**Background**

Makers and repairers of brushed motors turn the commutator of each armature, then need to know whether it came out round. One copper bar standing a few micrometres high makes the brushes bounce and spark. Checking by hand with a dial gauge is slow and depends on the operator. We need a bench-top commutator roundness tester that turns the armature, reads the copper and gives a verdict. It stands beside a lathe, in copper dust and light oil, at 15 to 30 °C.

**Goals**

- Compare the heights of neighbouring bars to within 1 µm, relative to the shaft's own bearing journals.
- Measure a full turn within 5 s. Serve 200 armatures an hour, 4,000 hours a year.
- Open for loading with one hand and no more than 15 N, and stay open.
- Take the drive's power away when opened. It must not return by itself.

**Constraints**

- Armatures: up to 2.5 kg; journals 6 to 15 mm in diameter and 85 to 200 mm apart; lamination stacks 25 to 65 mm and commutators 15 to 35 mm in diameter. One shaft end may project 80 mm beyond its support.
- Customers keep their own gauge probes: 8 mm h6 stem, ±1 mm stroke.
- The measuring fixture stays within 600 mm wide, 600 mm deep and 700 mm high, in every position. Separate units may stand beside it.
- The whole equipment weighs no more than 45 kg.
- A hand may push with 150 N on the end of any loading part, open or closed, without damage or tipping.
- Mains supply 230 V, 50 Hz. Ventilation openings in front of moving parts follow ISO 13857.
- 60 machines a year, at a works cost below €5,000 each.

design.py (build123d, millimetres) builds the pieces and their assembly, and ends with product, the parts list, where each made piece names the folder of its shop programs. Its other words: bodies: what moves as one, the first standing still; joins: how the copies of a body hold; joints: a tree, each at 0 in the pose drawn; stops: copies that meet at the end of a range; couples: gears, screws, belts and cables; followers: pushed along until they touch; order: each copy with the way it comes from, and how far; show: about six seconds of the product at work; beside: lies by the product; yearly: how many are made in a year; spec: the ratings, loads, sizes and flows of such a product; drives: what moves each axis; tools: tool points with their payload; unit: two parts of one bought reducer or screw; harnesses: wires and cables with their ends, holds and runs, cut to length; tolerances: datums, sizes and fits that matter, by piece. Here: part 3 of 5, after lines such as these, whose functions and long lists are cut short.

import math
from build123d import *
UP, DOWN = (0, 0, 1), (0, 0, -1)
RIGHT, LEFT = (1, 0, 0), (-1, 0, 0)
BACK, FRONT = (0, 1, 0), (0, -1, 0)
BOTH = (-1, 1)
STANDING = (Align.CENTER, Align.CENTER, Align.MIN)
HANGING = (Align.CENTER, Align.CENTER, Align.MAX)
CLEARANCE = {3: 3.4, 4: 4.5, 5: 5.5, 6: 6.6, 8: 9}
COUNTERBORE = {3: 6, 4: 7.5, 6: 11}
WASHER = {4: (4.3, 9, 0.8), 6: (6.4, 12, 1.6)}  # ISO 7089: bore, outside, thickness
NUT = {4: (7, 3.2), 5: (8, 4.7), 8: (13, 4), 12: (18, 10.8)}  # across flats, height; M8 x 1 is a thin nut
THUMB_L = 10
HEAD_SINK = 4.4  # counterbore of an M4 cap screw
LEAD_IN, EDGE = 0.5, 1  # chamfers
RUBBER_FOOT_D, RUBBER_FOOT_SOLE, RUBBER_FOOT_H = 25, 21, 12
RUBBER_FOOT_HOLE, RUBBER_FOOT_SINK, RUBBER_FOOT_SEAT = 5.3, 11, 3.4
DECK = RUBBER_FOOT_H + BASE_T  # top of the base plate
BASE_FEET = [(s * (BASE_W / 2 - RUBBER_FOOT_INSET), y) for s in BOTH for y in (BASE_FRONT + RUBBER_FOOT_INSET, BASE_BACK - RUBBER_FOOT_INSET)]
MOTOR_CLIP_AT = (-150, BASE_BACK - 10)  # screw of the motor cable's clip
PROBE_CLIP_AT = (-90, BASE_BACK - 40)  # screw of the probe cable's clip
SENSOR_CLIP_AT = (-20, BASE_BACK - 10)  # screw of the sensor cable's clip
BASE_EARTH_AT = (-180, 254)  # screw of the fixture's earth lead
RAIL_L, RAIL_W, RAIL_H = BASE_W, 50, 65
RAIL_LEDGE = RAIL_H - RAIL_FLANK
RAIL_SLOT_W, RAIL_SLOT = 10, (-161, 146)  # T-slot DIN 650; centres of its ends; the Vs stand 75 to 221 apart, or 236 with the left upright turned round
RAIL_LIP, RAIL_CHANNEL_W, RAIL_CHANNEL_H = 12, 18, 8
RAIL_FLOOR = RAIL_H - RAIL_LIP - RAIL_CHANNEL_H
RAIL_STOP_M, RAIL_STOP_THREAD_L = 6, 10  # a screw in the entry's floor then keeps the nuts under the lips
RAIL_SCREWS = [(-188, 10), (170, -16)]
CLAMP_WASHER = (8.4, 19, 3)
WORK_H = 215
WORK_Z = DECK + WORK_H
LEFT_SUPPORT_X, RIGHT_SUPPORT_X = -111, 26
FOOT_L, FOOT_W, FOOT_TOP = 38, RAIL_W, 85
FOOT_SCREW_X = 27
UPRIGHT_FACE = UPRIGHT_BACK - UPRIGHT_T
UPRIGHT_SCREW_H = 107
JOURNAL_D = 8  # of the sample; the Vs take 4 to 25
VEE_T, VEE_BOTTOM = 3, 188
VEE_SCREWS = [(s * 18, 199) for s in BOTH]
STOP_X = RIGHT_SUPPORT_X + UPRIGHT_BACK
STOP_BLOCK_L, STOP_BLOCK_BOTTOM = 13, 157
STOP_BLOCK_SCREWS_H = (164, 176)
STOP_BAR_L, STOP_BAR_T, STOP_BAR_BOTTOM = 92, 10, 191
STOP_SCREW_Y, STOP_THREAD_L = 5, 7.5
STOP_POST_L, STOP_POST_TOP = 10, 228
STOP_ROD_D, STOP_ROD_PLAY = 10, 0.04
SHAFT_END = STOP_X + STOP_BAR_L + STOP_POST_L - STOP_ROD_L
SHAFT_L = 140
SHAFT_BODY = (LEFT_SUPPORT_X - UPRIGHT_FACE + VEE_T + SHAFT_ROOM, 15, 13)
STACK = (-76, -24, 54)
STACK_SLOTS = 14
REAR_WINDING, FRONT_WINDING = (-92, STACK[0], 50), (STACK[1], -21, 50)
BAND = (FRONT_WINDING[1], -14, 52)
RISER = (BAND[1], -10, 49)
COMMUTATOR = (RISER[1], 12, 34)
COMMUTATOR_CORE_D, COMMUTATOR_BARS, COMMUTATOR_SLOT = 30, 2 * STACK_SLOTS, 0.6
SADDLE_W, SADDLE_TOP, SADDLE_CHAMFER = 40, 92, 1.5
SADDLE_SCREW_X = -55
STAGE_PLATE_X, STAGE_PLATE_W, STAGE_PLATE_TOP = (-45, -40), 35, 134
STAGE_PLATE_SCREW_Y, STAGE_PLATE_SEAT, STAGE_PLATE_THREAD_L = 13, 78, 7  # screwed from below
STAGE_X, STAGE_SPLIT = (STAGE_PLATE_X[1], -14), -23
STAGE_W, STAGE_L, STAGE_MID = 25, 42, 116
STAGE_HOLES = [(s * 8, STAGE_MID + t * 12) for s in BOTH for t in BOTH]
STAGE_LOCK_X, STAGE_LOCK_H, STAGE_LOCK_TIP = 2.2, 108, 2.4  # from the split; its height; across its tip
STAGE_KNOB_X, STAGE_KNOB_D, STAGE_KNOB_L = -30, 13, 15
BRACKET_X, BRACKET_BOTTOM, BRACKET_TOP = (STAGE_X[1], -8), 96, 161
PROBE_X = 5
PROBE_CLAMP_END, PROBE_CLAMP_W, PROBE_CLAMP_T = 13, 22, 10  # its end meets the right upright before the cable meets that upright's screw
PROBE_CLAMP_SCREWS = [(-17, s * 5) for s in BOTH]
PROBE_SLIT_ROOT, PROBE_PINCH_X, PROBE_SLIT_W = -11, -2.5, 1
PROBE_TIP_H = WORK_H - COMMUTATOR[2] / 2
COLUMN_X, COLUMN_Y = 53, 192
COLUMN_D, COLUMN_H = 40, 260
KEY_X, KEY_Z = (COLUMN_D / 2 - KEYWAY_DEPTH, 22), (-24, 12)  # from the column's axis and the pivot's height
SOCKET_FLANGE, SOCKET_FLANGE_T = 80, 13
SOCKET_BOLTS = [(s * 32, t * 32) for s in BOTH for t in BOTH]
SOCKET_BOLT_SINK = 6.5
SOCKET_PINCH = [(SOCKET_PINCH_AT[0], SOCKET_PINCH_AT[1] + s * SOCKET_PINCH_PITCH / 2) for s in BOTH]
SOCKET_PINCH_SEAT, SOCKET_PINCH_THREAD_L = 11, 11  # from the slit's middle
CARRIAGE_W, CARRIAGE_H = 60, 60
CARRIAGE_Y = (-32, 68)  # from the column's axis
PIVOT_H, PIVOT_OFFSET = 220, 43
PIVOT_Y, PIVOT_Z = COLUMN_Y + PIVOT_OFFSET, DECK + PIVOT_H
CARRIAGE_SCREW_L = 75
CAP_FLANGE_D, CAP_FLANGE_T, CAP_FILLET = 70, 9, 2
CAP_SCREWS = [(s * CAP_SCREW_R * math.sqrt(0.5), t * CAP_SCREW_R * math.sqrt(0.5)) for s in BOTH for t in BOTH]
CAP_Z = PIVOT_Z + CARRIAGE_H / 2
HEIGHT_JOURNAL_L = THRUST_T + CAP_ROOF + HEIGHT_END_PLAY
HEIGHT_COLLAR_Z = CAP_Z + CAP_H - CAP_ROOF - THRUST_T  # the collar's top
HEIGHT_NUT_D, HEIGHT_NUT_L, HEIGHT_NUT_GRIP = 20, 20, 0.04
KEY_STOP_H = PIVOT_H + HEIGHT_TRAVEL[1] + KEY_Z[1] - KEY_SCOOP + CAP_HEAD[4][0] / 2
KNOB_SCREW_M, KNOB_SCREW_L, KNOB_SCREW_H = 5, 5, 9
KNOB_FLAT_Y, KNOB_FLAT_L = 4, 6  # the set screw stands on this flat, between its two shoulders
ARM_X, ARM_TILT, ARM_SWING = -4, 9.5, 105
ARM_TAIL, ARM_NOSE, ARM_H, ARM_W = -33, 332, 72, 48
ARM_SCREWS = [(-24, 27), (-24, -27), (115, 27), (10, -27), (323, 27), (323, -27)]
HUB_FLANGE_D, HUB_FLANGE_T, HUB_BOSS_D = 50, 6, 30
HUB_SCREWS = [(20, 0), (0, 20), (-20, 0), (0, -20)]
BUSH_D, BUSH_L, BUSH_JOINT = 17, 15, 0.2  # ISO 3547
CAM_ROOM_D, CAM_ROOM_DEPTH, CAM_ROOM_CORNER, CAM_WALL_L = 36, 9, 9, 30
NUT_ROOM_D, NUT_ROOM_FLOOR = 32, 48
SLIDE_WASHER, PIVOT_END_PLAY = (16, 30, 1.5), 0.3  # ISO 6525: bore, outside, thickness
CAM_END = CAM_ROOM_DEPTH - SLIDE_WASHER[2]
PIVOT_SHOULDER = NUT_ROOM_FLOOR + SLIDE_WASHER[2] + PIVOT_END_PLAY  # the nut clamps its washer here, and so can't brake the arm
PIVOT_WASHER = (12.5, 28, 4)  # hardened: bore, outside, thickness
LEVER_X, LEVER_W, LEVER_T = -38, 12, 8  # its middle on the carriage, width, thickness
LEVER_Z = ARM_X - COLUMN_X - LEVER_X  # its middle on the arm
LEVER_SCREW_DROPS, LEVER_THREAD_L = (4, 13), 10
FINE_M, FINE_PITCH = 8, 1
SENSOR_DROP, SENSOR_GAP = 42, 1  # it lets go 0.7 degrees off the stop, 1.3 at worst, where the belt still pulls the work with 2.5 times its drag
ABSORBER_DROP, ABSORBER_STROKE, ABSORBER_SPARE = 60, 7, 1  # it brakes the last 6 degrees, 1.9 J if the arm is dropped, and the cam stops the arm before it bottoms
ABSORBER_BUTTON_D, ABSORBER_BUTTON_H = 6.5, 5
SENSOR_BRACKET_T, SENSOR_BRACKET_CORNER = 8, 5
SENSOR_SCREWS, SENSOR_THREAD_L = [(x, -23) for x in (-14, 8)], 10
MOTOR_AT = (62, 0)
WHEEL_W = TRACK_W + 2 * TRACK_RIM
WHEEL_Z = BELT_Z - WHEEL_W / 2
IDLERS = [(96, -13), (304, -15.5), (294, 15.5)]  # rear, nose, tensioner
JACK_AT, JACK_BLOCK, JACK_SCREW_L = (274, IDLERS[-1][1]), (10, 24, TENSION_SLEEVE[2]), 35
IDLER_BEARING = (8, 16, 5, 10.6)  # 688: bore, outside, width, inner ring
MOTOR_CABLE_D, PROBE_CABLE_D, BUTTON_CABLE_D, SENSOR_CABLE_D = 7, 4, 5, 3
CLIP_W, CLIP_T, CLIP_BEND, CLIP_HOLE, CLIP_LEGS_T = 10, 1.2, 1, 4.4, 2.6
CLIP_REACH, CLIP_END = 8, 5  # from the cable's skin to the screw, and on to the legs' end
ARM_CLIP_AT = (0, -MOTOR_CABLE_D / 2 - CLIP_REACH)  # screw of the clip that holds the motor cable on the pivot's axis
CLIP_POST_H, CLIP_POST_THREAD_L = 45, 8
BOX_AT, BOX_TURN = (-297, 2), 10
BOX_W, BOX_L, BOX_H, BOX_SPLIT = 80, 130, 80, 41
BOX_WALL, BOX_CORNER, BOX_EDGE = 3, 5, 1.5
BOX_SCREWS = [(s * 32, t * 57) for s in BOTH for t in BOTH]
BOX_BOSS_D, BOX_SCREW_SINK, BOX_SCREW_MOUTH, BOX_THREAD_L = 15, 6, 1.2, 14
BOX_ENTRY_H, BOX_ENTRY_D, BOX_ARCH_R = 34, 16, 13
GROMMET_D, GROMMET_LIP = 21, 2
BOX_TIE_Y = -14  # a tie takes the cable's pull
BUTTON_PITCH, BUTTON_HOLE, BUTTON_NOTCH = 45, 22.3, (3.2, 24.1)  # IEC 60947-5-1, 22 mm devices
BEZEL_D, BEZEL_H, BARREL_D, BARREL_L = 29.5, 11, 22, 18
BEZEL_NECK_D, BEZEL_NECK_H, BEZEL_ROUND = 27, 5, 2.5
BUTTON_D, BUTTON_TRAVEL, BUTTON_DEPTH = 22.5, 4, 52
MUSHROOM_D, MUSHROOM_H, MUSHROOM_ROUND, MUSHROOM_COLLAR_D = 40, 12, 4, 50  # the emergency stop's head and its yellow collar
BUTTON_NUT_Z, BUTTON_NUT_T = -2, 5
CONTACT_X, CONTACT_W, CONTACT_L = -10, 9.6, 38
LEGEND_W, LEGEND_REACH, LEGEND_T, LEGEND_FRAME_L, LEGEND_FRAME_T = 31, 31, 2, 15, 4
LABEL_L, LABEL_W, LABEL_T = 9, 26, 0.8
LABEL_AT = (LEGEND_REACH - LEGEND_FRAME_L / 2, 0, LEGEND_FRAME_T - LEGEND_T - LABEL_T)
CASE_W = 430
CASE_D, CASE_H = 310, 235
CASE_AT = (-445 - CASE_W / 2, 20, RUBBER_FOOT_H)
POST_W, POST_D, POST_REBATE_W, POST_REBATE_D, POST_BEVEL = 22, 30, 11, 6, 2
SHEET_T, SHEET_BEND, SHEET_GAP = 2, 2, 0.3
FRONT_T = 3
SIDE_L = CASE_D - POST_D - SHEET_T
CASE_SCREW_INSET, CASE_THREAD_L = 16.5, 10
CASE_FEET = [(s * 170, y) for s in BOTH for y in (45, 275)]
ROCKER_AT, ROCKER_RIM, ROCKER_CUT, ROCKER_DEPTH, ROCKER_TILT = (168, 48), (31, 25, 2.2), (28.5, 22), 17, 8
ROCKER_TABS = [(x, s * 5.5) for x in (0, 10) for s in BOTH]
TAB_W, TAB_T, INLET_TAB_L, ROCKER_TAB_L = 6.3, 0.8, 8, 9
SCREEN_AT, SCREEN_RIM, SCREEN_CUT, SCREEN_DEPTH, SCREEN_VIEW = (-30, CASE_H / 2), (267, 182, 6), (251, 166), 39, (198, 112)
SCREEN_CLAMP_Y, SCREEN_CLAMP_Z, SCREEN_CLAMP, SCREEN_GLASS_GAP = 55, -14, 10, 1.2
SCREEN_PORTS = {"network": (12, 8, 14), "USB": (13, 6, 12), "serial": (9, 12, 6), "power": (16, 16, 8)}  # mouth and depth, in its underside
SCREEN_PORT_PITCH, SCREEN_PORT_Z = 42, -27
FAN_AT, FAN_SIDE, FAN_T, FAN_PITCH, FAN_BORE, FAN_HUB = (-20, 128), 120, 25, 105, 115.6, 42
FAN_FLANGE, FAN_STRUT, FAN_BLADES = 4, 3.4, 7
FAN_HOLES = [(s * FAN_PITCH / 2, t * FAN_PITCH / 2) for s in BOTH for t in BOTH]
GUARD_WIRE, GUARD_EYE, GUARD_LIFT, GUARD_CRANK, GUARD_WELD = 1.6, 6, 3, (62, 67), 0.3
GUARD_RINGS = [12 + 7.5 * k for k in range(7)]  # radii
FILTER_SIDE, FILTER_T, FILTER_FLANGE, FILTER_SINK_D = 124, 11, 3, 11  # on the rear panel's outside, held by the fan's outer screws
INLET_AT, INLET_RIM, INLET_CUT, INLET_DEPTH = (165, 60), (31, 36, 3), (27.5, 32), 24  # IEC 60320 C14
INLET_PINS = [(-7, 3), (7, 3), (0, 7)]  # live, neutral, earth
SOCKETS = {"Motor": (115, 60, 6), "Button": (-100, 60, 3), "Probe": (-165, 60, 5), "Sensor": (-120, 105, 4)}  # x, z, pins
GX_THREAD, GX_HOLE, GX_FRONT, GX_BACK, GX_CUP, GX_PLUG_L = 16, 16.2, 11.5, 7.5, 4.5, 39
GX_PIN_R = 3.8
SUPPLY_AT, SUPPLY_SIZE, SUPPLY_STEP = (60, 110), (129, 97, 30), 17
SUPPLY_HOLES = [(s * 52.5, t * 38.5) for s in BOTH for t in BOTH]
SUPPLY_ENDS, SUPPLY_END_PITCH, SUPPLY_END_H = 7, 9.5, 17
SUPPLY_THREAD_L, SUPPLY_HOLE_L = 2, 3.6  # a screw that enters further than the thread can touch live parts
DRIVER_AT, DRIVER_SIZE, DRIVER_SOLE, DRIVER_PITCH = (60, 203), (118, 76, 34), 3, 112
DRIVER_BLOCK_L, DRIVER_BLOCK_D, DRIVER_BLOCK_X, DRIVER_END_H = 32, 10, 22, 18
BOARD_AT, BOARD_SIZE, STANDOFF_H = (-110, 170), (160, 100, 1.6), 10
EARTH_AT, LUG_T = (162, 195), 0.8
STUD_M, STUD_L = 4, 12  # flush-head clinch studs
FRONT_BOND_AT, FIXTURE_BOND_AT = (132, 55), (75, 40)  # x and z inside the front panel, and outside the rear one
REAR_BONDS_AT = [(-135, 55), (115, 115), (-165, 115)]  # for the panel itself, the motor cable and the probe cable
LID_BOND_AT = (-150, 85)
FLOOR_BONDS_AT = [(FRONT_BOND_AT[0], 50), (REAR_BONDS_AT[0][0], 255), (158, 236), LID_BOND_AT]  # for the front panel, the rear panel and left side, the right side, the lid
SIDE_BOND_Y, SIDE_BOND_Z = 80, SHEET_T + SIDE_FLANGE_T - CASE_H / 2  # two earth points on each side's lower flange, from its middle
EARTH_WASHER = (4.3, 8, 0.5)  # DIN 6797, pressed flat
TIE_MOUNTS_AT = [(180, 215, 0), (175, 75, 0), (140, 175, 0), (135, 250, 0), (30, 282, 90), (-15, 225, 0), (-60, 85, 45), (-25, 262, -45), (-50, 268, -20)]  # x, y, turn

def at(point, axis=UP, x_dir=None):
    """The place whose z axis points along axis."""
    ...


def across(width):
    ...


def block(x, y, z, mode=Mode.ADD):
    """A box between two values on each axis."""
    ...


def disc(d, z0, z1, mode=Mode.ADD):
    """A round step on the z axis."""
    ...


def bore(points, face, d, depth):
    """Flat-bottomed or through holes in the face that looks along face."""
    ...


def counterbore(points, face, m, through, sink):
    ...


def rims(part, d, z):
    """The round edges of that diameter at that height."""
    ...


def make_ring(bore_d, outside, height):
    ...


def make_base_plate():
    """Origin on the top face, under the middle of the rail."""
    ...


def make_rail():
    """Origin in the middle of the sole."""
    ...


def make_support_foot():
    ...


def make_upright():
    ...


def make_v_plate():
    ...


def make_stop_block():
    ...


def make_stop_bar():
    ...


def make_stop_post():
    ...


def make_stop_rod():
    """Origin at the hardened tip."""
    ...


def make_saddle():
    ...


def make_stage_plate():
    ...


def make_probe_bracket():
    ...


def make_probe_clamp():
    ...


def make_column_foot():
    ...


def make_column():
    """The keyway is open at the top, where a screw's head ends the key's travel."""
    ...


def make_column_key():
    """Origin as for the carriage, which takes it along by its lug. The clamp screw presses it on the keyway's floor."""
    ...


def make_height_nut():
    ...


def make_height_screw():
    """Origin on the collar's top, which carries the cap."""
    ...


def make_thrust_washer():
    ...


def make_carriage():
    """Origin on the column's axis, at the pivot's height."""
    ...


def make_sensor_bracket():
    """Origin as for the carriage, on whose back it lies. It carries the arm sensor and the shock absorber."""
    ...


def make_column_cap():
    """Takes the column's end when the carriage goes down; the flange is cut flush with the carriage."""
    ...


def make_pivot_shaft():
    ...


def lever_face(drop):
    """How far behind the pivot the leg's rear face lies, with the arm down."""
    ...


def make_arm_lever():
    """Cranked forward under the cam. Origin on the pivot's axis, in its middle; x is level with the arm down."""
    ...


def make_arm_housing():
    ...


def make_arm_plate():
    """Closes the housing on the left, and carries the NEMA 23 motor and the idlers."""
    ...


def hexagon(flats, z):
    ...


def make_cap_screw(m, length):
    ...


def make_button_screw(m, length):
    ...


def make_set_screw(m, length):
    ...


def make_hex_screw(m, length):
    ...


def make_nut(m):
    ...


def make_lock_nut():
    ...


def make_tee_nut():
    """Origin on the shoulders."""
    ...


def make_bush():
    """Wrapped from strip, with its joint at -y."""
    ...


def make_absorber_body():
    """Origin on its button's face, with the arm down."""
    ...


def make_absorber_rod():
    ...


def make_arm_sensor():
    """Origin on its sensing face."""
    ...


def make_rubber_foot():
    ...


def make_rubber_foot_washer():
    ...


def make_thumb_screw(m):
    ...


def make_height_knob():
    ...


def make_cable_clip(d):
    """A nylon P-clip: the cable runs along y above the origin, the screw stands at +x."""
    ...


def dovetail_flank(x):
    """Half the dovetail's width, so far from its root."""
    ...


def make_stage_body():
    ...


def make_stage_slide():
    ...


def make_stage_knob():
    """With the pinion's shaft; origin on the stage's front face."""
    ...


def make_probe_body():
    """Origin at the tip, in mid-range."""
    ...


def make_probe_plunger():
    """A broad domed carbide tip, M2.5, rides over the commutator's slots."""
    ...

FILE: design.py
# ---------------------------------------------------------------- Sample armature, along z


def make_armature_shaft():
    with BuildPart() as shaft:
        disc(JOURNAL_D, SHAFT_END - SHAFT_L, SHAFT_END)
        chamfer(shaft.edges().filter_by(GeomType.CIRCLE), LEAD_IN)
        disc(SHAFT_BODY[2], *SHAFT_BODY[:2])
    return shaft.part


def make_sleeve(zone, slots=0, slot_w=0, slot_depth=0):
    start, end, d = zone
    with BuildPart() as sleeve:
        with BuildSketch(Plane.XY.offset(start)):
            Circle(d / 2)
            Circle(SHAFT_BODY[2] / 2, mode=Mode.SUBTRACT)
            if slots:
                with PolarLocations(d / 2, slots, start_angle=180 / slots):
                    Rectangle(2 * slot_depth, slot_w, mode=Mode.SUBTRACT)
        extrude(amount=end - start)
    return sleeve.part


def make_commutator():
    with BuildPart() as commutator:
        for zone in (RISER, COMMUTATOR):
            add(make_sleeve(zone, COMMUTATOR_BARS, COMMUTATOR_SLOT, (zone[2] - COMMUTATOR[2]) / 2 + 1))
        disc(COMMUTATOR_CORE_D, RISER[0], COMMUTATOR[1], Mode.SUBTRACT)
    return commutator.part


# ---------------------------------------------------------------- Button box: origin on the bench under its middle


def box_arches(radius, mode):
    """The base's walls rise round the two cable entries."""
    with Locations(*BOX_ENTRIES):
        Cylinder(radius, BOX_WALL, align=HANGING, mode=mode)


def box_half(z0, z1, room):
    with BuildPart() as half:
        with BuildSketch(Plane.XY.offset(z0)):
            RectangleRounded(BOX_W, BOX_L, BOX_CORNER)
        extrude(amount=z1 - z0)
        fillet(half.edges().group_by(Axis.Z)[-1 if z0 else 0], BOX_EDGE)
        with BuildSketch(Plane.XY.offset(room[0])):
            Rectangle(BOX_W - 2 * BOX_WALL, BOX_L - 2 * BOX_WALL)
            with Locations(*BOX_SCREWS):
                Circle(BOX_BOSS_D / 2, mode=Mode.SUBTRACT)
        extrude(amount=room[1] - room[0], mode=Mode.SUBTRACT)
    return half.part


def button_hole():
    """With the notch that keeps the button from turning."""
    with BuildSketch() as hole:
        Circle(BUTTON_HOLE / 2)
        Rectangle(BUTTON_NOTCH[1] - BUTTON_HOLE / 2, BUTTON_NOTCH[0], align=(Align.MIN, Align.CENTER))
    return hole.sketch


def make_box_base():
    with BuildPart() as base:
        add(box_half(0, BOX_SPLIT, (BOX_WALL, BOX_SPLIT)))
        box_arches(BOX_ARCH_R, Mode.ADD)
        box_arches(BOX_ENTRY_D / 2, Mode.SUBTRACT)
        bore([(x, y, BOX_SPLIT) for x, y in BOX_SCREWS], UP, 4, BOX_THREAD_L)
    return base.part


def make_box_lid():
    with BuildPart() as lid:
        add(box_half(BOX_SPLIT, BOX_H, (BOX_SPLIT, BOX_H - BOX_WALL)))
        box_arches(BOX_ARCH_R + 0.2, Mode.SUBTRACT)
        counterbore([(x, y, BOX_H) for x, y in BOX_SCREWS], UP, 4, BOX_H - BOX_SPLIT, BOX_SCREW_SINK)
        chamfer(rims(lid, COUNTERBORE[4], BOX_H), BOX_SCREW_MOUTH)
        for s in BOTH:
            extrude(Pos(0, s * BUTTON_PITCH / 2, BOX_H) * button_hole(), amount=BOX_WALL, dir=DOWN, mode=Mode.SUBTRACT)
    return lid.part


def make_grommet(cable_d=0):
    with BuildPart() as grommet:
        disc(GROMMET_D, 0, GROMMET_LIP)
        fillet(rims(grommet, GROMMET_D, GROMMET_LIP), 1.2)
        disc(BOX_ENTRY_D, -BOX_WALL, 0)
        disc(BOX_ENTRY_D + 3, -BOX_WALL - GROMMET_LIP, -BOX_WALL)
        disc(BOX_ENTRY_D - 4, 0, GROMMET_LIP, Mode.SUBTRACT)
        if cable_d:
            Hole(cable_d / 2)
    return grommet.part


def make_legend_holder():
    with BuildPart() as holder:
        disc(LEGEND_W, -LEGEND_T, 0)
        block((0, LEGEND_REACH), across(LEGEND_W), (-LEGEND_T, 0))
        block((LEGEND_REACH - LEGEND_FRAME_L, LEGEND_REACH), across(LEGEND_W), (0, LEGEND_FRAME_T - LEGEND_T))
        with Locations(LABEL_AT):
            Box(LABEL_L, LABEL_W, LABEL_T, align=STANDING, mode=Mode.SUBTRACT)
        extrude(button_hole(), amount=-LEGEND_T, mode=Mode.SUBTRACT)
    return holder.part


def make_legend_plate():
    with BuildPart() as plate:
        Box(LABEL_L, LABEL_W, LABEL_T, align=STANDING)
    return plate.part


def make_button_barrel():
    with BuildPart() as barrel:
        disc(BEZEL_NECK_D, 0, BEZEL_NECK_H)
        disc(BEZEL_D, BEZEL_NECK_H, BEZEL_H)
        fillet(rims(barrel, BEZEL_D, BEZEL_H), BEZEL_ROUND)
        disc(BARREL_D, -BARREL_L, 0)
        block(across(3), (0, BARREL_D / 2 + 1.2), (-LEGEND_T - 1.5, 0))  # key
        disc(BUTTON_D + 0.3, 1, BEZEL_H, Mode.SUBTRACT)
        disc(BUTTON_D + 2.3, 1, 1 + BUTTON_TRAVEL + 1, Mode.SUBTRACT)
    return barrel.part


def make_button_cap():
    with BuildPart() as cap:
        disc(BUTTON_D, 1 + BUTTON_TRAVEL, BEZEL_H)
        fillet(rims(cap, BUTTON_D, BEZEL_H), 0.8)
        disc(BUTTON_D + 2, 1 + BUTTON_TRAVEL, 1 + BUTTON_TRAVEL + 1)
    return cap.part


def make_stop_head():
    """A mushroom that still clears its bezel when pressed."""
    low = BEZEL_H + BUTTON_TRAVEL + 1
    with BuildPart() as head:
        disc(BUTTON_D, 1 + BUTTON_TRAVEL, low)
        disc(BUTTON_D + 2, 1 + BUTTON_TRAVEL, 1 + BUTTON_TRAVEL + 1)
        disc(MUSHROOM_D, low, low + MUSHROOM_H)
        fillet(rims(head, MUSHROOM_D, low + MUSHROOM_H), MUSHROOM_ROUND)
    return head.part


def make_stop_collar():
    """Lies under the emergency stop's bezel, as the legend holder does under the start button's."""
    with BuildPart() as collar:
        disc(MUSHROOM_COLLAR_D, -LEGEND_T, 0)
        extrude(button_hole(), amount=-LEGEND_T, mode=Mode.SUBTRACT)
    return collar.part


def make_button_nut():
    with BuildPart() as nut:
        with BuildSketch(Plane.XY.offset(BUTTON_NUT_Z)):
            Circle(14)
            with PolarLocations(14, 12):
                Circle(1, mode=Mode.SUBTRACT)
            Circle(BARREL_D / 2, mode=Mode.SUBTRACT)
        extrude(amount=-BUTTON_NUT_T)
    return nut.part


def make_contact_block():
    with BuildPart() as contact:
        with BuildSketch(Plane.XY.offset(4 - BARREL_L)):  # collar that clips on the barrel
            RectangleRounded(30, 40, 2)
        extrude(amount=-10)
        disc(BARREL_D, -BARREL_L, 0, Mode.SUBTRACT)
        block((CONTACT_X - CONTACT_W / 2, CONTACT_X + CONTACT_W / 2), across(CONTACT_L), (-BUTTON_DEPTH, -BARREL_L - 6))
        bore([(CONTACT_X, y, -BUTTON_DEPTH) for y in across(CONTACT_L - 10)], DOWN, 6.6, 2)  # terminal screws
    return contact.part


# ---------------------------------------------------------------- Electrical units: origin on the face that they seat on


def make_supply():
    """Terminals at +x."""
    length, width, height = SUPPLY_SIZE
    edge = length / 2 - SUPPLY_STEP
    with BuildPart() as supply:
        block((-length / 2, edge), across(width), (0, height))
        block(across(length), across(width), (0, 4))
        with Locations((edge, 0, 0)):
            Box(SUPPLY_STEP - 2, SUPPLY_ENDS * SUPPLY_END_PITCH, SUPPLY_END_H, align=(Align.MIN, Align.CENTER, Align.MIN))
            with GridLocations(0, SUPPLY_END_PITCH, 1, SUPPLY_ENDS + 1):  # barriers
                Box(SUPPLY_STEP - 2, 1.5, height - 2, align=(Align.MIN, Align.CENTER, Align.MIN))
        block((edge, length / 2), across(SUPPLY_ENDS * SUPPLY_END_PITCH + 1.5), (height - 2, height - 1))  # finger cover
        with Locations((-SUPPLY_STEP / 2, 0, height)), GridLocations(8, 44, 12, 2):  # vents
            Box(3, 36, 1, align=HANGING, mode=Mode.SUBTRACT)
        bore([(x, y, 0) for x, y in SUPPLY_HOLES], DOWN, 3, SUPPLY_HOLE_L)
    return supply.part


def make_stepper_driver():
    """Power and signal terminals at +y."""
    length, width, height = DRIVER_SIZE
    with BuildPart() as driver:
        block(across(length), across(width), (0, DRIVER_SOLE))
        block(across(length - 22), across(width), (0, height))
        with Locations((0, 0, height)), GridLocations(8, 0, 11, 1):  # cooling fins
            Box(4, width, 5, align=HANGING, mode=Mode.SUBTRACT)
        with Locations(*[(s * DRIVER_BLOCK_X, (width + DRIVER_BLOCK_D) / 2, DRIVER_END_H) for s in BOTH]):
            Box(DRIVER_BLOCK_L, DRIVER_BLOCK_D, 12)
        with BuildSketch():  # open slots for the screws
            with GridLocations(length, 0, 2, 1):
                SlotCenterToCenter(length - DRIVER_PITCH, CLEARANCE[4])
        extrude(amount=DRIVER_SOLE, mode=Mode.SUBTRACT)
    return driver.part


def make_touch_panel():
    with BuildPart() as panel:
        Box(*SCREEN_RIM, align=STANDING)
        fillet(panel.edges().filter_by(Axis.Z), 4)
        Box(SCREEN_CUT[0] - 1, SCREEN_CUT[1] - 1, SCREEN_DEPTH, align=HANGING)
        with Locations((0, 0, SCREEN_RIM[2])):
            Box(*[side + 2 * SCREEN_GLASS_GAP for side in SCREEN_VIEW], 1.5, align=HANGING, mode=Mode.SUBTRACT)
        with Locations(*SCREEN_CLAMPS):
            Box(6, SCREEN_CLAMP, 3, align=STANDING, mode=Mode.SUBTRACT)
        for name, size in SCREEN_PORTS.items():
            with Locations(SCREEN_MOUTHS[name]):
                Box(*size, align=HANGING, mode=Mode.SUBTRACT)
    return panel.part


def make_touch_glass():
    with BuildPart() as glass:
        with Locations((0, 0, SCREEN_RIM[2] - 1.5)):
            Box(*SCREEN_VIEW, 1.2, align=STANDING)
    return glass.part


def make_panel_clamp():
    """Hooks into the touch panel's side; its screw bears on the back of the front panel."""
    with BuildPart() as clamp:
        block((-3, SCREEN_CLAMP), across(SCREEN_CLAMP), (0, 3))
        with Locations((6, 0, -6)):
            Cylinder(2, 6 - SCREEN_CLAMP_Z - FRONT_T, align=STANDING)
    return clamp.part


def snaps(half_width, panel):
    """Two barbs that spring out behind a panel."""
    with BuildSketch(Plane.XZ) as barbs:
        Polygon((half_width - 0.5, -panel), (half_width - 0.5, -panel - 7), (half_width + 0.6, -panel), align=None)
        mirror(about=Plane.YZ)
    return barbs.sketch


def make_inlet():
    with BuildPart() as inlet:
        Box(*INLET_RIM, align=STANDING)
        Box(INLET_CUT[0] - 0.3, INLET_CUT[1] - 0.3, INLET_DEPTH, align=HANGING)
        fillet(inlet.edges().filter_by(Axis.Z), 2.3)
        with BuildSketch(Plane.XY.offset(INLET_RIM[2])):
            with Locations((0, 5)):
                Polygon((-12.3, -8.3), (12.3, -8.3), (12.3, 3.3), (7.3, 8.3), (-7.3, 8.3), (-12.3, 3.3), align=None)
        extrude(amount=-16.5, mode=Mode.SUBTRACT)
        with BuildSketch(Plane.XY.offset(INLET_RIM[2])):  # fuse drawer
            with Locations((0, -10.2)):
                Rectangle(24, 8)
                Rectangle(23, 7, mode=Mode.SUBTRACT)
        extrude(amount=-1.5, mode=Mode.SUBTRACT)
        with Locations(*[(x, y, 1.5) for x, y in INLET_PINS]):
            Box(2, 4, 15.5, align=HANGING)
        with Locations(*[(x, y, -INLET_DEPTH) for x, y in INLET_PINS]):
            Box(TAB_T, TAB_W, INLET_TAB_L, align=HANGING)
        extrude(snaps(INLET_CUT[0] / 2, SHEET_T), amount=4, both=True)
    return inlet.part


def make_switch_housing():
    with BuildPart() as housing:
        Box(*ROCKER_RIM, align=STANDING)
        fillet(housing.edges().filter_by(Axis.Z), 1)
        Box(ROCKER_CUT[0] - 0.3, ROCKER_CUT[1] - 0.3, ROCKER_DEPTH, align=HANGING)
        extrude(snaps(ROCKER_CUT[0] / 2, FRONT_T), amount=4, both=True)
        block(across(ROCKER_CUT[0] - 2.3), across(ROCKER_CUT[1] - 1.7), (-5.5, ROCKER_RIM[2]), Mode.SUBTRACT)
        with Locations(at((0, 0, ROCKER_RIM[2] / 2), BACK)):
            Cylinder(0.65, ROCKER_CUT[1] - 0.8, mode=Mode.SUBTRACT)
        with Locations(*[(x, y, -ROCKER_DEPTH) for x, y in ROCKER_TABS]):
            Box(TAB_T, TAB_W, ROCKER_TAB_L, align=HANGING)
    return housing.part


def make_switch_rocker():
    r = ROCKER_CUT[0] / 2 - 1.3
    rise = 1.4 + r * math.tan(math.radians(ROCKER_TILT))
    with BuildPart() as rocker:
        with BuildSketch(Plane.XZ):
            with Locations(Location((0, ROCKER_RIM[2] / 2), ROCKER_TILT)):
                Circle(r)
                Polygon((0, 1.4), (-r, rise), (-r, -2), (r, -2), (r, rise), align=None, mode=Mode.INTERSECT)
        extrude(amount=ROCKER_CUT[1] / 2 - 1, both=True)
        with Locations(at((0, 0, ROCKER_RIM[2] / 2), BACK)):
            Cylinder(0.6, ROCKER_CUT[1] - 0.9)
    return rocker.part


def make_fan_frame():
    with BuildPart() as frame:
        with BuildSketch(Plane.XY, Plane.XY.offset(FAN_T - FAN_FLANGE)):
            RectangleRounded(FAN_SIDE, FAN_SIDE, 6)
            with Locations(*FAN_HOLES):
                Circle(4.3 / 2, mode=Mode.SUBTRACT)
        extrude(amount=FAN_FLANGE)
        disc(FAN_SIDE - 0.4, 0, FAN_T)
        disc(FAN_BORE, 0, FAN_T, Mode.SUBTRACT)
        disc(FAN_HUB, 0, FAN_STRUT)
        for turn in (0, 90):
            Box(FAN_BORE + 1, 4.4, FAN_STRUT, rotation=(0, 0, turn), align=STANDING)
        disc(8, 0, FAN_T / 2)  # bearing tube
    return frame.part


def make_fan_rotor():
    low, high = FAN_STRUT + 0.4, FAN_T - 0.5
    with BuildPart() as rotor:
        disc(FAN_HUB, low, high)
        fillet(rims(rotor, FAN_HUB, high), 1.5)
        with Locations((0, 0, (low + high) / 2)), PolarLocations(FAN_HUB / 2 - 4, FAN_BLADES):
            Box((FAN_BORE - FAN_HUB) / 2 + 1, 27, 1.2, rotation=(35, 0, 0), align=(Align.MIN, Align.CENTER, Align.CENTER))
        disc(8.1, low, FAN_T / 2 + 0.1, Mode.SUBTRACT)
    return rotor.part


def make_fan_guard():
    """Wire rings, welded on four cranked hairpins whose bends take the screws."""
    eye, half, low = math.hypot(*FAN_HOLES[0]), GUARD_EYE / 2, GUARD_WIRE / 2
    high = low + GUARD_LIFT
    with BuildPart() as hairpin:
        with BuildLine() as path:
            for y in across(GUARD_EYE):
                FilletPolyline((GUARD_RINGS[0] - GUARD_WIRE, y, high), (GUARD_CRANK[0], y, high), (GUARD_CRANK[1], y, low), (eye, y, low), radius=2 * GUARD_WIRE)
            ThreePointArc((eye, -half, low), (eye + half, 0, low), (eye, half, low))
        with BuildSketch(Plane.YZ.offset(GUARD_RINGS[0] - GUARD_WIRE)):
            with Locations((-half, high)):
                Circle(GUARD_WIRE / 2)
        sweep(path=path.line)
    with BuildPart() as guard:
        with PolarLocations(0, len(FAN_HOLES), start_angle=45):
            add(hairpin.part)
        with Locations((0, 0, high + GUARD_WIRE - GUARD_WELD)):
            for radius in GUARD_RINGS:
                Torus(radius, GUARD_WIRE / 2)
    return guard.part


def make_fan_filter():
    """Drawn solid, with its mat; the screws stand in its corners."""
    corners = [(x, y, FILTER_T) for x, y in FAN_HOLES]
    with BuildPart() as part:
        with BuildSketch():
            RectangleRounded(FILTER_SIDE, FILTER_SIDE, 6)
        extrude(amount=FILTER_T)
        bore(corners, UP, CLEARANCE[4], FILTER_T)
        bore(corners, UP, FILTER_SINK_D, FILTER_T - FILTER_FLANGE)
        with Locations((0, 0, FILTER_T)), GridLocations(0, 8, 1, 11):  # grille
            Box(90, 4, 1.5, align=HANGING, mode=Mode.SUBTRACT)
    return part.part


def make_socket(pins):
    """A GX16 panel socket; its flange lies on the panel's back."""
    with BuildPart() as socket:
        disc(GX_THREAD, -GX_BACK, GX_FRONT)
        disc(19, -2.5, 0)
        disc(13.2, 1, GX_FRONT, Mode.SUBTRACT)
        with Locations((0, 0, -GX_BACK)), PolarLocations(GX_PIN_R, pins):  # solder cups
            Cylinder(0.75, GX_CUP, align=HANGING)
    return socket.part


def make_socket_nut():
    with BuildPart() as nut:
        extrude(hexagon(18, SHEET_T), amount=2)
        Hole(GX_THREAD / 2)
    return nut.part


def make_plug():
    """A GX16 cable plug as screwed on its socket."""
    end = 1 + GX_PLUG_L
    with BuildPart() as plug:
        with BuildSketch(Plane.XZ):
            Polygon((0, 1), (6.45, 1), (6.45, GX_FRONT), (GX_THREAD / 2, GX_FRONT), (GX_THREAD / 2, 4.5), (9.5, 4.5), (9.5, 15), (8.5, 15), (8.5, end - 11), (5.5, end - 8), (5.5, end), (0, end), align=None)
        revolve(axis=Axis.Z)
        block(across(17), across(5), (end - 6, end - 1))  # cable clamp
    return plug.part


def make_standoff():
    with BuildPart() as standoff:
        extrude(Rot(0, 0, 30) * hexagon(5.5, 0), amount=STANDOFF_H)
        Hole(3 / 2)
    return standoff.part


# ---------------------------------------------------------------- Places

ON_DECK = Pos(0, 0, DECK)
SUPPORTS = [Pos(LEFT_SUPPORT_X, 0, DECK) * Rot(0, 0, 180), Pos(RIGHT_SUPPORT_X, 0, DECK)]
SLIDER_SCREWS = [place * Pos(FOOT_SCREW_X, 0, 0) for place in SUPPORTS] + [Pos(SADDLE_SCREW_X, 0, DECK)]
SLIDER_SEATS = [place * Pos(0, 0, z) for place, z in zip(SLIDER_SCREWS, (FOOT_TOP, FOOT_TOP, SADDLE_TOP))]
UPRIGHT_SCREWS = [place * at((UPRIGHT_FACE - WASHER[6][2], 0, UPRIGHT_SCREW_H), LEFT) for place in SUPPORTS]
END_STOP = Pos(STOP_X, 0, DECK)
WORK = at((0, 0, WORK_Z), RIGHT)
PROBE = Pos(PROBE_X, 0, DECK + PROBE_TIP_H)
COLUMN = Pos(COLUMN_X, COLUMN_Y, DECK)
CARRIAGE = Pos(COLUMN_X, COLUMN_Y, PIVOT_Z)
CAP = Pos(COLUMN_X, COLUMN_Y, CAP_Z)
HEIGHT_SCREW = Pos(COLUMN_X, COLUMN_Y, HEIGHT_COLLAR_Z)
KNOB = HEIGHT_SCREW * Pos(0, 0, HEIGHT_JOURNAL_L)
CARRIAGE_SCREW = CARRIAGE * at((KEY_X[1] + CARRIAGE_SCREW_L, 0, 0), RIGHT)
THUMB_SCREW = END_STOP * at((STOP_BAR_L + STOP_POST_L / 2, -(STOP_ROD_D - STOP_ROD_PLAY) / 2 - THUMB_L, WORK_H), FRONT)
STAGE_KNOB = at((STAGE_KNOB_X, -STAGE_W / 2, DECK + STAGE_MID), FRONT)
STAGE_LOCK = at((STAGE_SPLIT + STAGE_LOCK_X, dovetail_flank(STAGE_LOCK_X + STAGE_LOCK_TIP / 2) + THUMB_L, DECK + STAGE_LOCK_H), BACK)  # its tip bears on the dovetail
PIVOT = at((COLUMN_X - CARRIAGE_W / 2, PIVOT_Y, PIVOT_Z), RIGHT)
BUSHES = [PIVOT * Pos(0, 0, depth) * Rot(0, 0, 180) for depth in (CAM_ROOM_DEPTH + LEAD_IN, NUT_ROOM_FLOOR - LEAD_IN - BUSH_L)]  # joints on top
SENSOR = CARRIAGE * at((LEVER_X, PIVOT_OFFSET + lever_face(SENSOR_DROP) + SENSOR_GAP, -SENSOR_DROP), BACK)
ABSORBER = CARRIAGE * at((LEVER_X, PIVOT_OFFSET + lever_face(ABSORBER_DROP + ABSORBER_BUTTON_D / 2 - EDGE), -ABSORBER_DROP), BACK)
BRACKET_NUTS = [CARRIAGE * at((LEVER_X, CARRIAGE_Y[1] + SENSOR_BRACKET_T, -drop), BACK) for drop in (SENSOR_DROP, ABSORBER_DROP)]
ARM = at((ARM_X, PIVOT_Y, PIVOT_Z), LEFT, FRONT) * Rot(0, 0, ARM_TILT)
LEVER = ARM * Pos(0, 0, LEVER_Z) * Rot(0, 0, -ARM_TILT)
MOTOR = ARM * at((*MOTOR_AT, ARM_W), DOWN)
PULLEY = ARM * Pos(*MOTOR_AT, WHEEL_Z)
IDLER_PLACES = [ARM * Pos(x, y, WHEEL_Z) for x, y in IDLERS]
IDLER_BEARINGS = [place * Pos(0, 0, z) for place in IDLER_PLACES for z in (0, WHEEL_W - IDLER_BEARING[2])]
JACK = ARM * Pos(*JACK_AT, ARM_W)
TENSIONER = ARM * Pos(*IDLERS[-1], ARM_W)
BASE_CLIPS = [(MOTOR_CLIP_AT, MOTOR_CABLE_D), (PROBE_CLIP_AT, PROBE_CABLE_D), (SENSOR_CLIP_AT, SENSOR_CABLE_D)]
CLIPS = [Pos(x, y - d / 2 - CLIP_REACH, DECK) * Rot(0, 0, 90) for (x, y), d in BASE_CLIPS]
ARM_CLIP = ARM * Pos(0, 0, ARM_W + CLIP_POST_H) * Rot(0, 0, -90)
CLIP_SEATS = [Pos(x, y, DECK + CLIP_LEGS_T) for (x, y), _ in BASE_CLIPS] + [ARM * Pos(*ARM_CLIP_AT, ARM_W + CLIP_POST_H + CLIP_LEGS_T)]
BASE_EARTH = Pos(*BASE_EARTH_AT, DECK)
BOX = Pos(*BOX_AT, 0) * Rot(0, 0, BOX_TURN)
BOX_ENTRIES = [at((0, -BOX_L / 2, BOX_ENTRY_H), FRONT), at((BOX_W / 2, 0, BOX_ENTRY_H), RIGHT)]
LEGENDS = [BOX * Pos(0, s * BUTTON_PITCH / 2, BOX_H + LEGEND_T) for s in (1, -1)]  # start, stop
BUTTONS = [place * Rot(0, 0, -90) for place in LEGENDS]
BUTTON_NUT = Pos(0, 0, -LEGEND_T - BOX_WALL - BUTTON_NUT_Z)
CASE = Pos(*CASE_AT)
SCREEN = CASE * at((SCREEN_AT[0], POST_REBATE_D - FRONT_T, SCREEN_AT[1]), FRONT)
SCREEN_CLAMPS = [Rot(0, 0, turn) * Pos((SCREEN_CUT[0] - 1) / 2, s * SCREEN_CLAMP_Y, SCREEN_CLAMP_Z) for turn in (0, 180) for s in BOTH]

SCREEN_MOUTHS = {name: at(((k - 1.5) * SCREEN_PORT_PITCH, -(SCREEN_CUT[1] - 1) / 2, SCREEN_PORT_Z), FRONT) for k, name in enumerate(SCREEN_PORTS)}
SWITCH = CASE * at((ROCKER_AT[0], POST_REBATE_D - FRONT_T, ROCKER_AT[1]), FRONT, UP)
INLET = CASE * at((INLET_AT[0], CASE_D, INLET_AT[1]), BACK, LEFT)
FAN = CASE * at((FAN_AT[0], CASE_D - SHEET_T, FAN_AT[1]), FRONT)
FAN_TURNED = FAN * Pos(0, 0, FAN_T) * Rot(0, 180, 0)  # a fan blows toward its struts, here into the case
SOCKET_PLACES = {name: CASE * at((x, CASE_D - SHEET_T, z), BACK) for name, (x, z, _) in SOCKETS.items()}
SUPPLY = CASE * Pos(*SUPPLY_AT, SHEET_T)
DRIVER = CASE * Pos(*DRIVER_AT, SHEET_T)
EARTH_SEATS = [CASE * Pos(*EARTH_AT, SHEET_T + k * (EARTH_WASHER[2] + LUG_T + NUT[STUD_M][1])) for k in range(2)]  # the inlet's lug lies lowest, under a nut of its own
BONDS = [  # the bare spot round each stud, the sheet's thickness, the number of lugs
    *[(CASE * Pos(x, y, SHEET_T), SHEET_T, 2) for x, y in FLOOR_BONDS_AT[:2]],
    (CASE * at((FRONT_BOND_AT[0], POST_REBATE_D, FRONT_BOND_AT[1]), BACK), FRONT_T, 1),
    *[(CASE * at((x, CASE_D - SHEET_T, z), FRONT), SHEET_T, lugs) for (x, z), lugs in zip(REAR_BONDS_AT, (1, 2, 2))],
    (CASE * at((FIXTURE_BOND_AT[0], CASE_D, FIXTURE_BOND_AT[1]), BACK), SHEET_T, 1),
    *[(CASE * Pos(x, y, SHEET_T), SHEET_T, 1) for x, y in FLOOR_BONDS_AT[2:]],
    (CASE * at((*LID_BOND_AT, CASE_H - SHEET_T), DOWN), SHEET_T, 1),
]
FRAME_BONDS = [  # on the right and then on the left: the side's rear and front earth point, and the post's
    CASE * Pos(s * (CASE_W / 2 - CASE_SCREW_INSET), POST_D, CASE_H / 2) * place for s in (1, -1)
    for place in (Pos(0, SIDE_L / 2 + SIDE_BOND_Y, SIDE_BOND_Z), Pos(0, SIDE_L / 2 - SIDE_BOND_Y, SIDE_BOND_Z), at((0, 0, 0), BACK))
]
EARTH_NUTS = [place * Pos(0, 0, EARTH_WASHER[2] + LUG_T) for place in EARTH_SEATS] + [place * Pos(0, 0, EARTH_WASHER[2] + lugs * LUG_T) for place, _, lugs in BONDS]
EARTH_SEATS += [place for place, _, _ in BONDS] + [BASE_EARTH] + FRAME_BONDS  # the teeth bite through the oxide
TIE_MOUNTS = [CASE * Pos(x, y, SHEET_T) * Rot(0, 0, turn) for x, y, turn in TIE_MOUNTS_AT] + [BOX * Pos(0, BOX_TIE_Y, BOX_WALL)]
FEET = [Pos(x, y, RUBBER_FOOT_H) for x, y in BASE_FEET] + [CASE * Pos(x, y, 0) for x, y in CASE_FEET]

# name: standard, thread, length. The screws of the motor, the lever and the two fixed idlers, the key's stop screw and both set screws go in with medium thread lock.
SCREWS = {
    "Foot screw": ("ISO7380", 5, 12),
    "Rail screw": ("ISO4762", 6, 65),
    "Rail stop screw": ("ISO4762", RAIL_STOP_M, 8),
    "Slider screw": ("ISO4762", 8, 40),
    "Saddle screw": ("ISO4762", 8, 45),
    "Upright screw": ("ISO7380", 6, 20),  # the left V is set first, with the saddle drawn back
    "Upright hexagon screw": ("ISO4017", 6, 20),  # the right V is levelled with a 10 spanner from the front, with the probe in place
    "V plate screw": ("ISO4762", 4, 8),
    "Stop block screw": ("ISO4762", 4, 16),
    "Stop bar screw": ("ISO4762", 4, 12),
    "Stage screw": ("ISO4762", 3, 10),
    "Stage plate screw": ("ISO4762", 3, 20),
    "Probe clamp screw": ("ISO4762", 3, 16),
    "Probe pinch screw": ("ISO4762", 3, 16),
    "Column foot screw": ("ISO4762", 6, 20),
    "Column pinch screw": ("ISO4762", 6, 20),
    "Carriage clamp screw": ("ISO4762", 8, CARRIAGE_SCREW_L),
    "Key stop screw": ("ISO4762", 4, 5),
    "Sensor bracket screw": ("ISO4762", 4, 16),
    "Lever screw": ("ISO4762", 4, 16),
    "Cap flange screw": ("ISO4762", 4, 12),
    "Hub screw": ("ISO4762", 4, 16),
    "Motor screw": ("ISO4762", 4, 12),
    "Idler screw": ("ISO4762", 4, 10),
    "Tensioner screw": ("ISO4762", 4, 20),
    "Jack block screw": ("ISO4762", 4, 16),
    "Jack screw": ("ISO4017", 4, JACK_SCREW_L),
    "Arm plate screw": ("ISO7380", 4, 12),
    "Box screw": ("ISO4762", 4, 45),
    "Front screw": ("ISO7380", 4, 35),
    "Rear screw": ("ISO7380", 4, 10),
    "Panel screw": ("ISO7380", 4, 10),
    "Floor screw": ("ISO7380", 4, 10),
    "Lid screw": ("ISO7380", 4, 10),
    "Clip screw": ("ISO7380", 4, 10),
    "Earth screw": ("ISO7380", 4, 12),
    "Bond screw": ("ISO4762", 4, 8),
    "Fan screw": ("ISO7380", 4, 12),
    "Filter screw": ("ISO7380", 4, 16),
    "Driver screw": ("ISO7380", 4, 10),
    "Supply screw": ("ISO7380", 3, SHEET_T + SUPPLY_THREAD_L),
    "Standoff screw": ("ISO7380", 3, 6),
    "Board screw": ("ISO7380", 3, 6),
}


def make_screw(name):
    standard, m, length = SCREWS[name]
    return {"ISO4762": make_cap_screw, "ISO7380": make_button_screw, "ISO4017": make_hex_screw}[standard](m, length)


def placed(piece, places):
    return [place * piece for place in places]


if __name__ == "__main__":
    assembly = Compound(children=[
        ON_DECK * make_base_plate(),  # Base plate-1
        *placed(make_rubber_foot(), FEET),  # Rubber foot
        *placed(make_rubber_foot_washer(), FEET),  # Rubber foot washer
        *placed(make_screw("Foot screw"), [p * at((0, 0, -RUBBER_FOOT_SEAT), DOWN) for p in FEET]),  # Foot screw
        ON_DECK * make_rail(),  # Rail-1
        *placed(make_ring(*WASHER[6]), [Pos(x, y, DECK + RAIL_LEDGE) for x, y in RAIL_SCREWS]),  # Rail washer
        *placed(make_screw("Rail screw"), [Pos(x, y, DECK + RAIL_LEDGE + WASHER[6][2]) for x, y in RAIL_SCREWS]),  # Rail screw
        *placed(make_tee_nut(), [p * Pos(0, 0, RAIL_H - RAIL_LIP) for p in SLIDER_SCREWS]),  # Tee nut
        ON_DECK * Pos(RAIL_SLOT[0], 0, RAIL_FLOOR) * make_screw("Rail stop screw"),  # Rail stop screw-1
        *placed(make_screw("Slider screw"), [p * Pos(0, 0, CLAMP_WASHER[2]) for p in SLIDER_SEATS[:2]]),  # Slider screw
        SLIDER_SEATS[2] * Pos(0, 0, CLAMP_WASHER[2]) * make_screw("Saddle screw"),  # Saddle screw-1
        *placed(make_cable_clip(MOTOR_CABLE_D), [CLIPS[0], ARM_CLIP]),  # Motor cable clip
        CLIPS[1] * make_cable_clip(PROBE_CABLE_D),  # Probe cable clip-1
        CLIPS[2] * make_cable_clip(SENSOR_CABLE_D),  # Sensor cable clip-1
        *placed(make_ring(*WASHER[4]), CLIP_SEATS),  # Clip washer
        *placed(make_screw("Clip screw"), [p * Pos(0, 0, WASHER[4][2]) for p in CLIP_SEATS]),  # Clip screw
        BASE_EARTH * Pos(0, 0, EARTH_WASHER[2] + LUG_T) * make_screw("Earth screw"),  # Earth screw-1

        *placed(make_support_foot(), SUPPORTS),  # Support foot
        *placed(make_ring(*CLAMP_WASHER), SLIDER_SEATS),  # Clamp washer
        *placed(make_upright(), SUPPORTS),  # Upright
        *placed(make_ring(*WASHER[6]), [p * at((UPRIGHT_FACE, 0, UPRIGHT_SCREW_H), LEFT) for p in SUPPORTS]),  # Upright washer
        UPRIGHT_SCREWS[0] * make_screw("Upright screw"),  # Upright screw-1
        UPRIGHT_SCREWS[1] * make_screw("Upright hexagon screw"),  # Upright hexagon screw-1
        *placed(make_v_plate(), SUPPORTS),  # V plate
        *placed(make_screw("V plate screw"), [p * at((UPRIGHT_FACE - VEE_T, y, z), LEFT) for p in SUPPORTS for y, z in VEE_SCREWS]),  # V plate screw
        END_STOP * make_stop_block(),  # Stop block-1
        *placed(make_screw("Stop block screw"), [END_STOP * at((STOP_BLOCK_L - HEAD_SINK, 0, z), RIGHT) for z in STOP_BLOCK_SCREWS_H]),  # Stop block screw
        END_STOP * make_stop_bar(),  # Stop bar-1
        *placed(make_screw("Stop bar screw"), [END_STOP * Pos(STOP_BLOCK_L / 2, s * STOP_SCREW_Y, STOP_BAR_BOTTOM + STOP_BAR_T - HEAD_SINK) for s in BOTH]),  # Stop bar screw
        END_STOP * Pos(STOP_BAR_L, 0, 0) * make_stop_post(),  # Stop post-1
        *placed(make_screw("Stop bar screw"), [END_STOP * at((STOP_BAR_L + STOP_POST_L - HEAD_SINK, s * STOP_SCREW_Y, STOP_BAR_BOTTOM + STOP_BAR_T / 2), RIGHT) for s in BOTH]),  # Stop bar screw
        WORK * Pos(0, 0, SHAFT_END) * make_stop_rod(),  # Stop rod-1
        THUMB_SCREW * make_thumb_screw(4),  # Thumb screw-1

        ON_DECK * make_saddle(),  # Saddle-1
        ON_DECK * make_stage_plate(),  # Stage plate-1
        *placed(make_screw("Stage plate screw"), [at((sum(STAGE_PLATE_X) / 2, s * STAGE_PLATE_SCREW_Y, DECK + STAGE_PLATE_SEAT), DOWN) for s in BOTH]),  # Stage plate screw
        ON_DECK * make_stage_body(),  # Stage body-1
        ON_DECK * make_stage_slide(),  # Stage slide-1
        STAGE_KNOB * make_stage_knob(),  # Stage knob-1
        STAGE_LOCK * make_thumb_screw(3),  # Stage lock screw-1
        *placed(make_screw("Stage screw"), [at((x, y, DECK + z), way) for x, way in ((STAGE_PLATE_X[0], LEFT), (BRACKET_X[1], RIGHT)) for y, z in STAGE_HOLES]),  # Stage screw
        ON_DECK * make_probe_bracket(),  # Probe bracket-1
        ON_DECK * make_probe_clamp(),  # Probe clamp-1
        *placed(make_screw("Probe clamp screw"), [Pos(x, y, DECK + BRACKET_TOP + PROBE_CLAMP_T) for x, y in PROBE_CLAMP_SCREWS]),  # Probe clamp screw
        at((PROBE_PINCH_X, PROBE_CLAMP_W / 2, DECK + BRACKET_TOP + PROBE_CLAMP_T / 2), BACK) * make_screw("Probe pinch screw"),  # Probe pinch screw-1
        PROBE * make_probe_body(),  # Probe body-1
        PROBE * make_probe_plunger(),  # Probe plunger-1

        WORK * make_armature_shaft(),  # Armature shaft-1
        WORK * make_sleeve(STACK, STACK_SLOTS, 2, 1.5),  # Armature stack-1
        WORK * make_sleeve(REAR_WINDING, 2 * STACK_SLOTS, 1, 1),  # Armature rear winding-1
        WORK * make_sleeve(FRONT_WINDING, 2 * STACK_SLOTS, 1, 1),  # Armature front winding-1
        WORK * make_sleeve(BAND),  # Armature band-1
        WORK * make_commutator(),  # Commutator-1
        WORK * make_sleeve((RISER[0], COMMUTATOR[1] + 1, COMMUTATOR_CORE_D)),  # Commutator core-1

        COLUMN * make_column_foot(),  # Column foot-1
        *placed(make_screw("Column foot screw"), [COLUMN * Pos(x, y, SOCKET_FLANGE_T - SOCKET_BOLT_SINK) for x, y in SOCKET_BOLTS]),  # Column foot screw
        *placed(make_screw("Column pinch screw"), [COLUMN * at((SOCKET_PINCH_SEAT, y, z), RIGHT) for y, z in SOCKET_PINCH]),  # Column pinch screw
        COLUMN * make_column(),  # Column-1
        COLUMN * at((KEY_X[0], 0, KEY_STOP_H), RIGHT) * make_screw("Key stop screw"),  # Key stop screw-1
        COLUMN * Pos(0, 0, COLUMN_H - HEIGHT_NUT_L) * make_height_nut(),  # Height nut-1
        HEIGHT_SCREW * make_height_screw(),  # Height screw-1
        HEIGHT_SCREW * make_thrust_washer(),  # Thrust washer-1
        KNOB * make_height_knob(),  # Height knob-1
        KNOB * at((0, KNOB_FLAT_Y + KNOB_SCREW_L, KNOB_SCREW_H), BACK) * make_set_screw(KNOB_SCREW_M, KNOB_SCREW_L),  # Knob set screw-1
        CARRIAGE * make_carriage(),  # Carriage-1
        CARRIAGE * make_column_key(),  # Column key-1
        CARRIAGE_SCREW * make_screw("Carriage clamp screw"),  # Carriage clamp screw-1
        CAP * make_column_cap(),  # Column cap-1
        *placed(make_screw("Cap flange screw"), [CAP * Pos(x, y, CAP_FLANGE_T - HEAD_SINK) for x, y in CAP_SCREWS]),  # Cap flange screw
        *placed(make_bush(), BUSHES),  # Pivot bush
        CARRIAGE * make_sensor_bracket(),  # Sensor bracket-1
        *placed(make_screw("Sensor bracket screw"), [CARRIAGE * at((x, CARRIAGE_Y[1] + SENSOR_BRACKET_T, z), BACK) for x, z in SENSOR_SCREWS]),  # Sensor bracket screw
        SENSOR * make_arm_sensor(),  # Arm sensor-1
        BRACKET_NUTS[0] * make_nut(FINE_M),  # Sensor nut-1
        ABSORBER * make_absorber_body(),  # Shock absorber-1
        ABSORBER * make_absorber_rod(),  # Shock absorber rod-1
        BRACKET_NUTS[1] * make_nut(FINE_M),  # Shock absorber nut-1

        ARM * make_pivot_shaft(),  # Pivot shaft-1
        LEVER * make_arm_lever(),  # Arm lever-1
        *placed(make_screw("Lever screw"), [LEVER * at((-HUB_BOSS_D / 2 - LEVER_T, -drop, 0), LEFT) for drop in LEVER_SCREW_DROPS]),  # Lever screw
        *placed(make_ring(*SLIDE_WASHER), [PIVOT * Pos(0, 0, depth) for depth in (CAM_END, NUT_ROOM_FLOOR)]),  # Slide washer
        PIVOT * Pos(0, 0, PIVOT_SHOULDER) * make_ring(*PIVOT_WASHER),  # Pivot washer-1
        PIVOT * Pos(0, 0, PIVOT_SHOULDER + PIVOT_WASHER[2]) * make_lock_nut(),  # Pivot nut-1
        ARM * make_arm_housing(),  # Arm housing-1
        *placed(make_screw("Hub screw"), [ARM * at((x, y, -HUB_FLANGE_T), DOWN) for x, y in HUB_SCREWS]),  # Hub screw
        ARM * make_arm_plate(),  # Arm plate-1
        *placed(make_screw("Arm plate screw"), [ARM * Pos(x, y, ARM_W) for x, y in ARM_SCREWS]),  # Arm plate screw
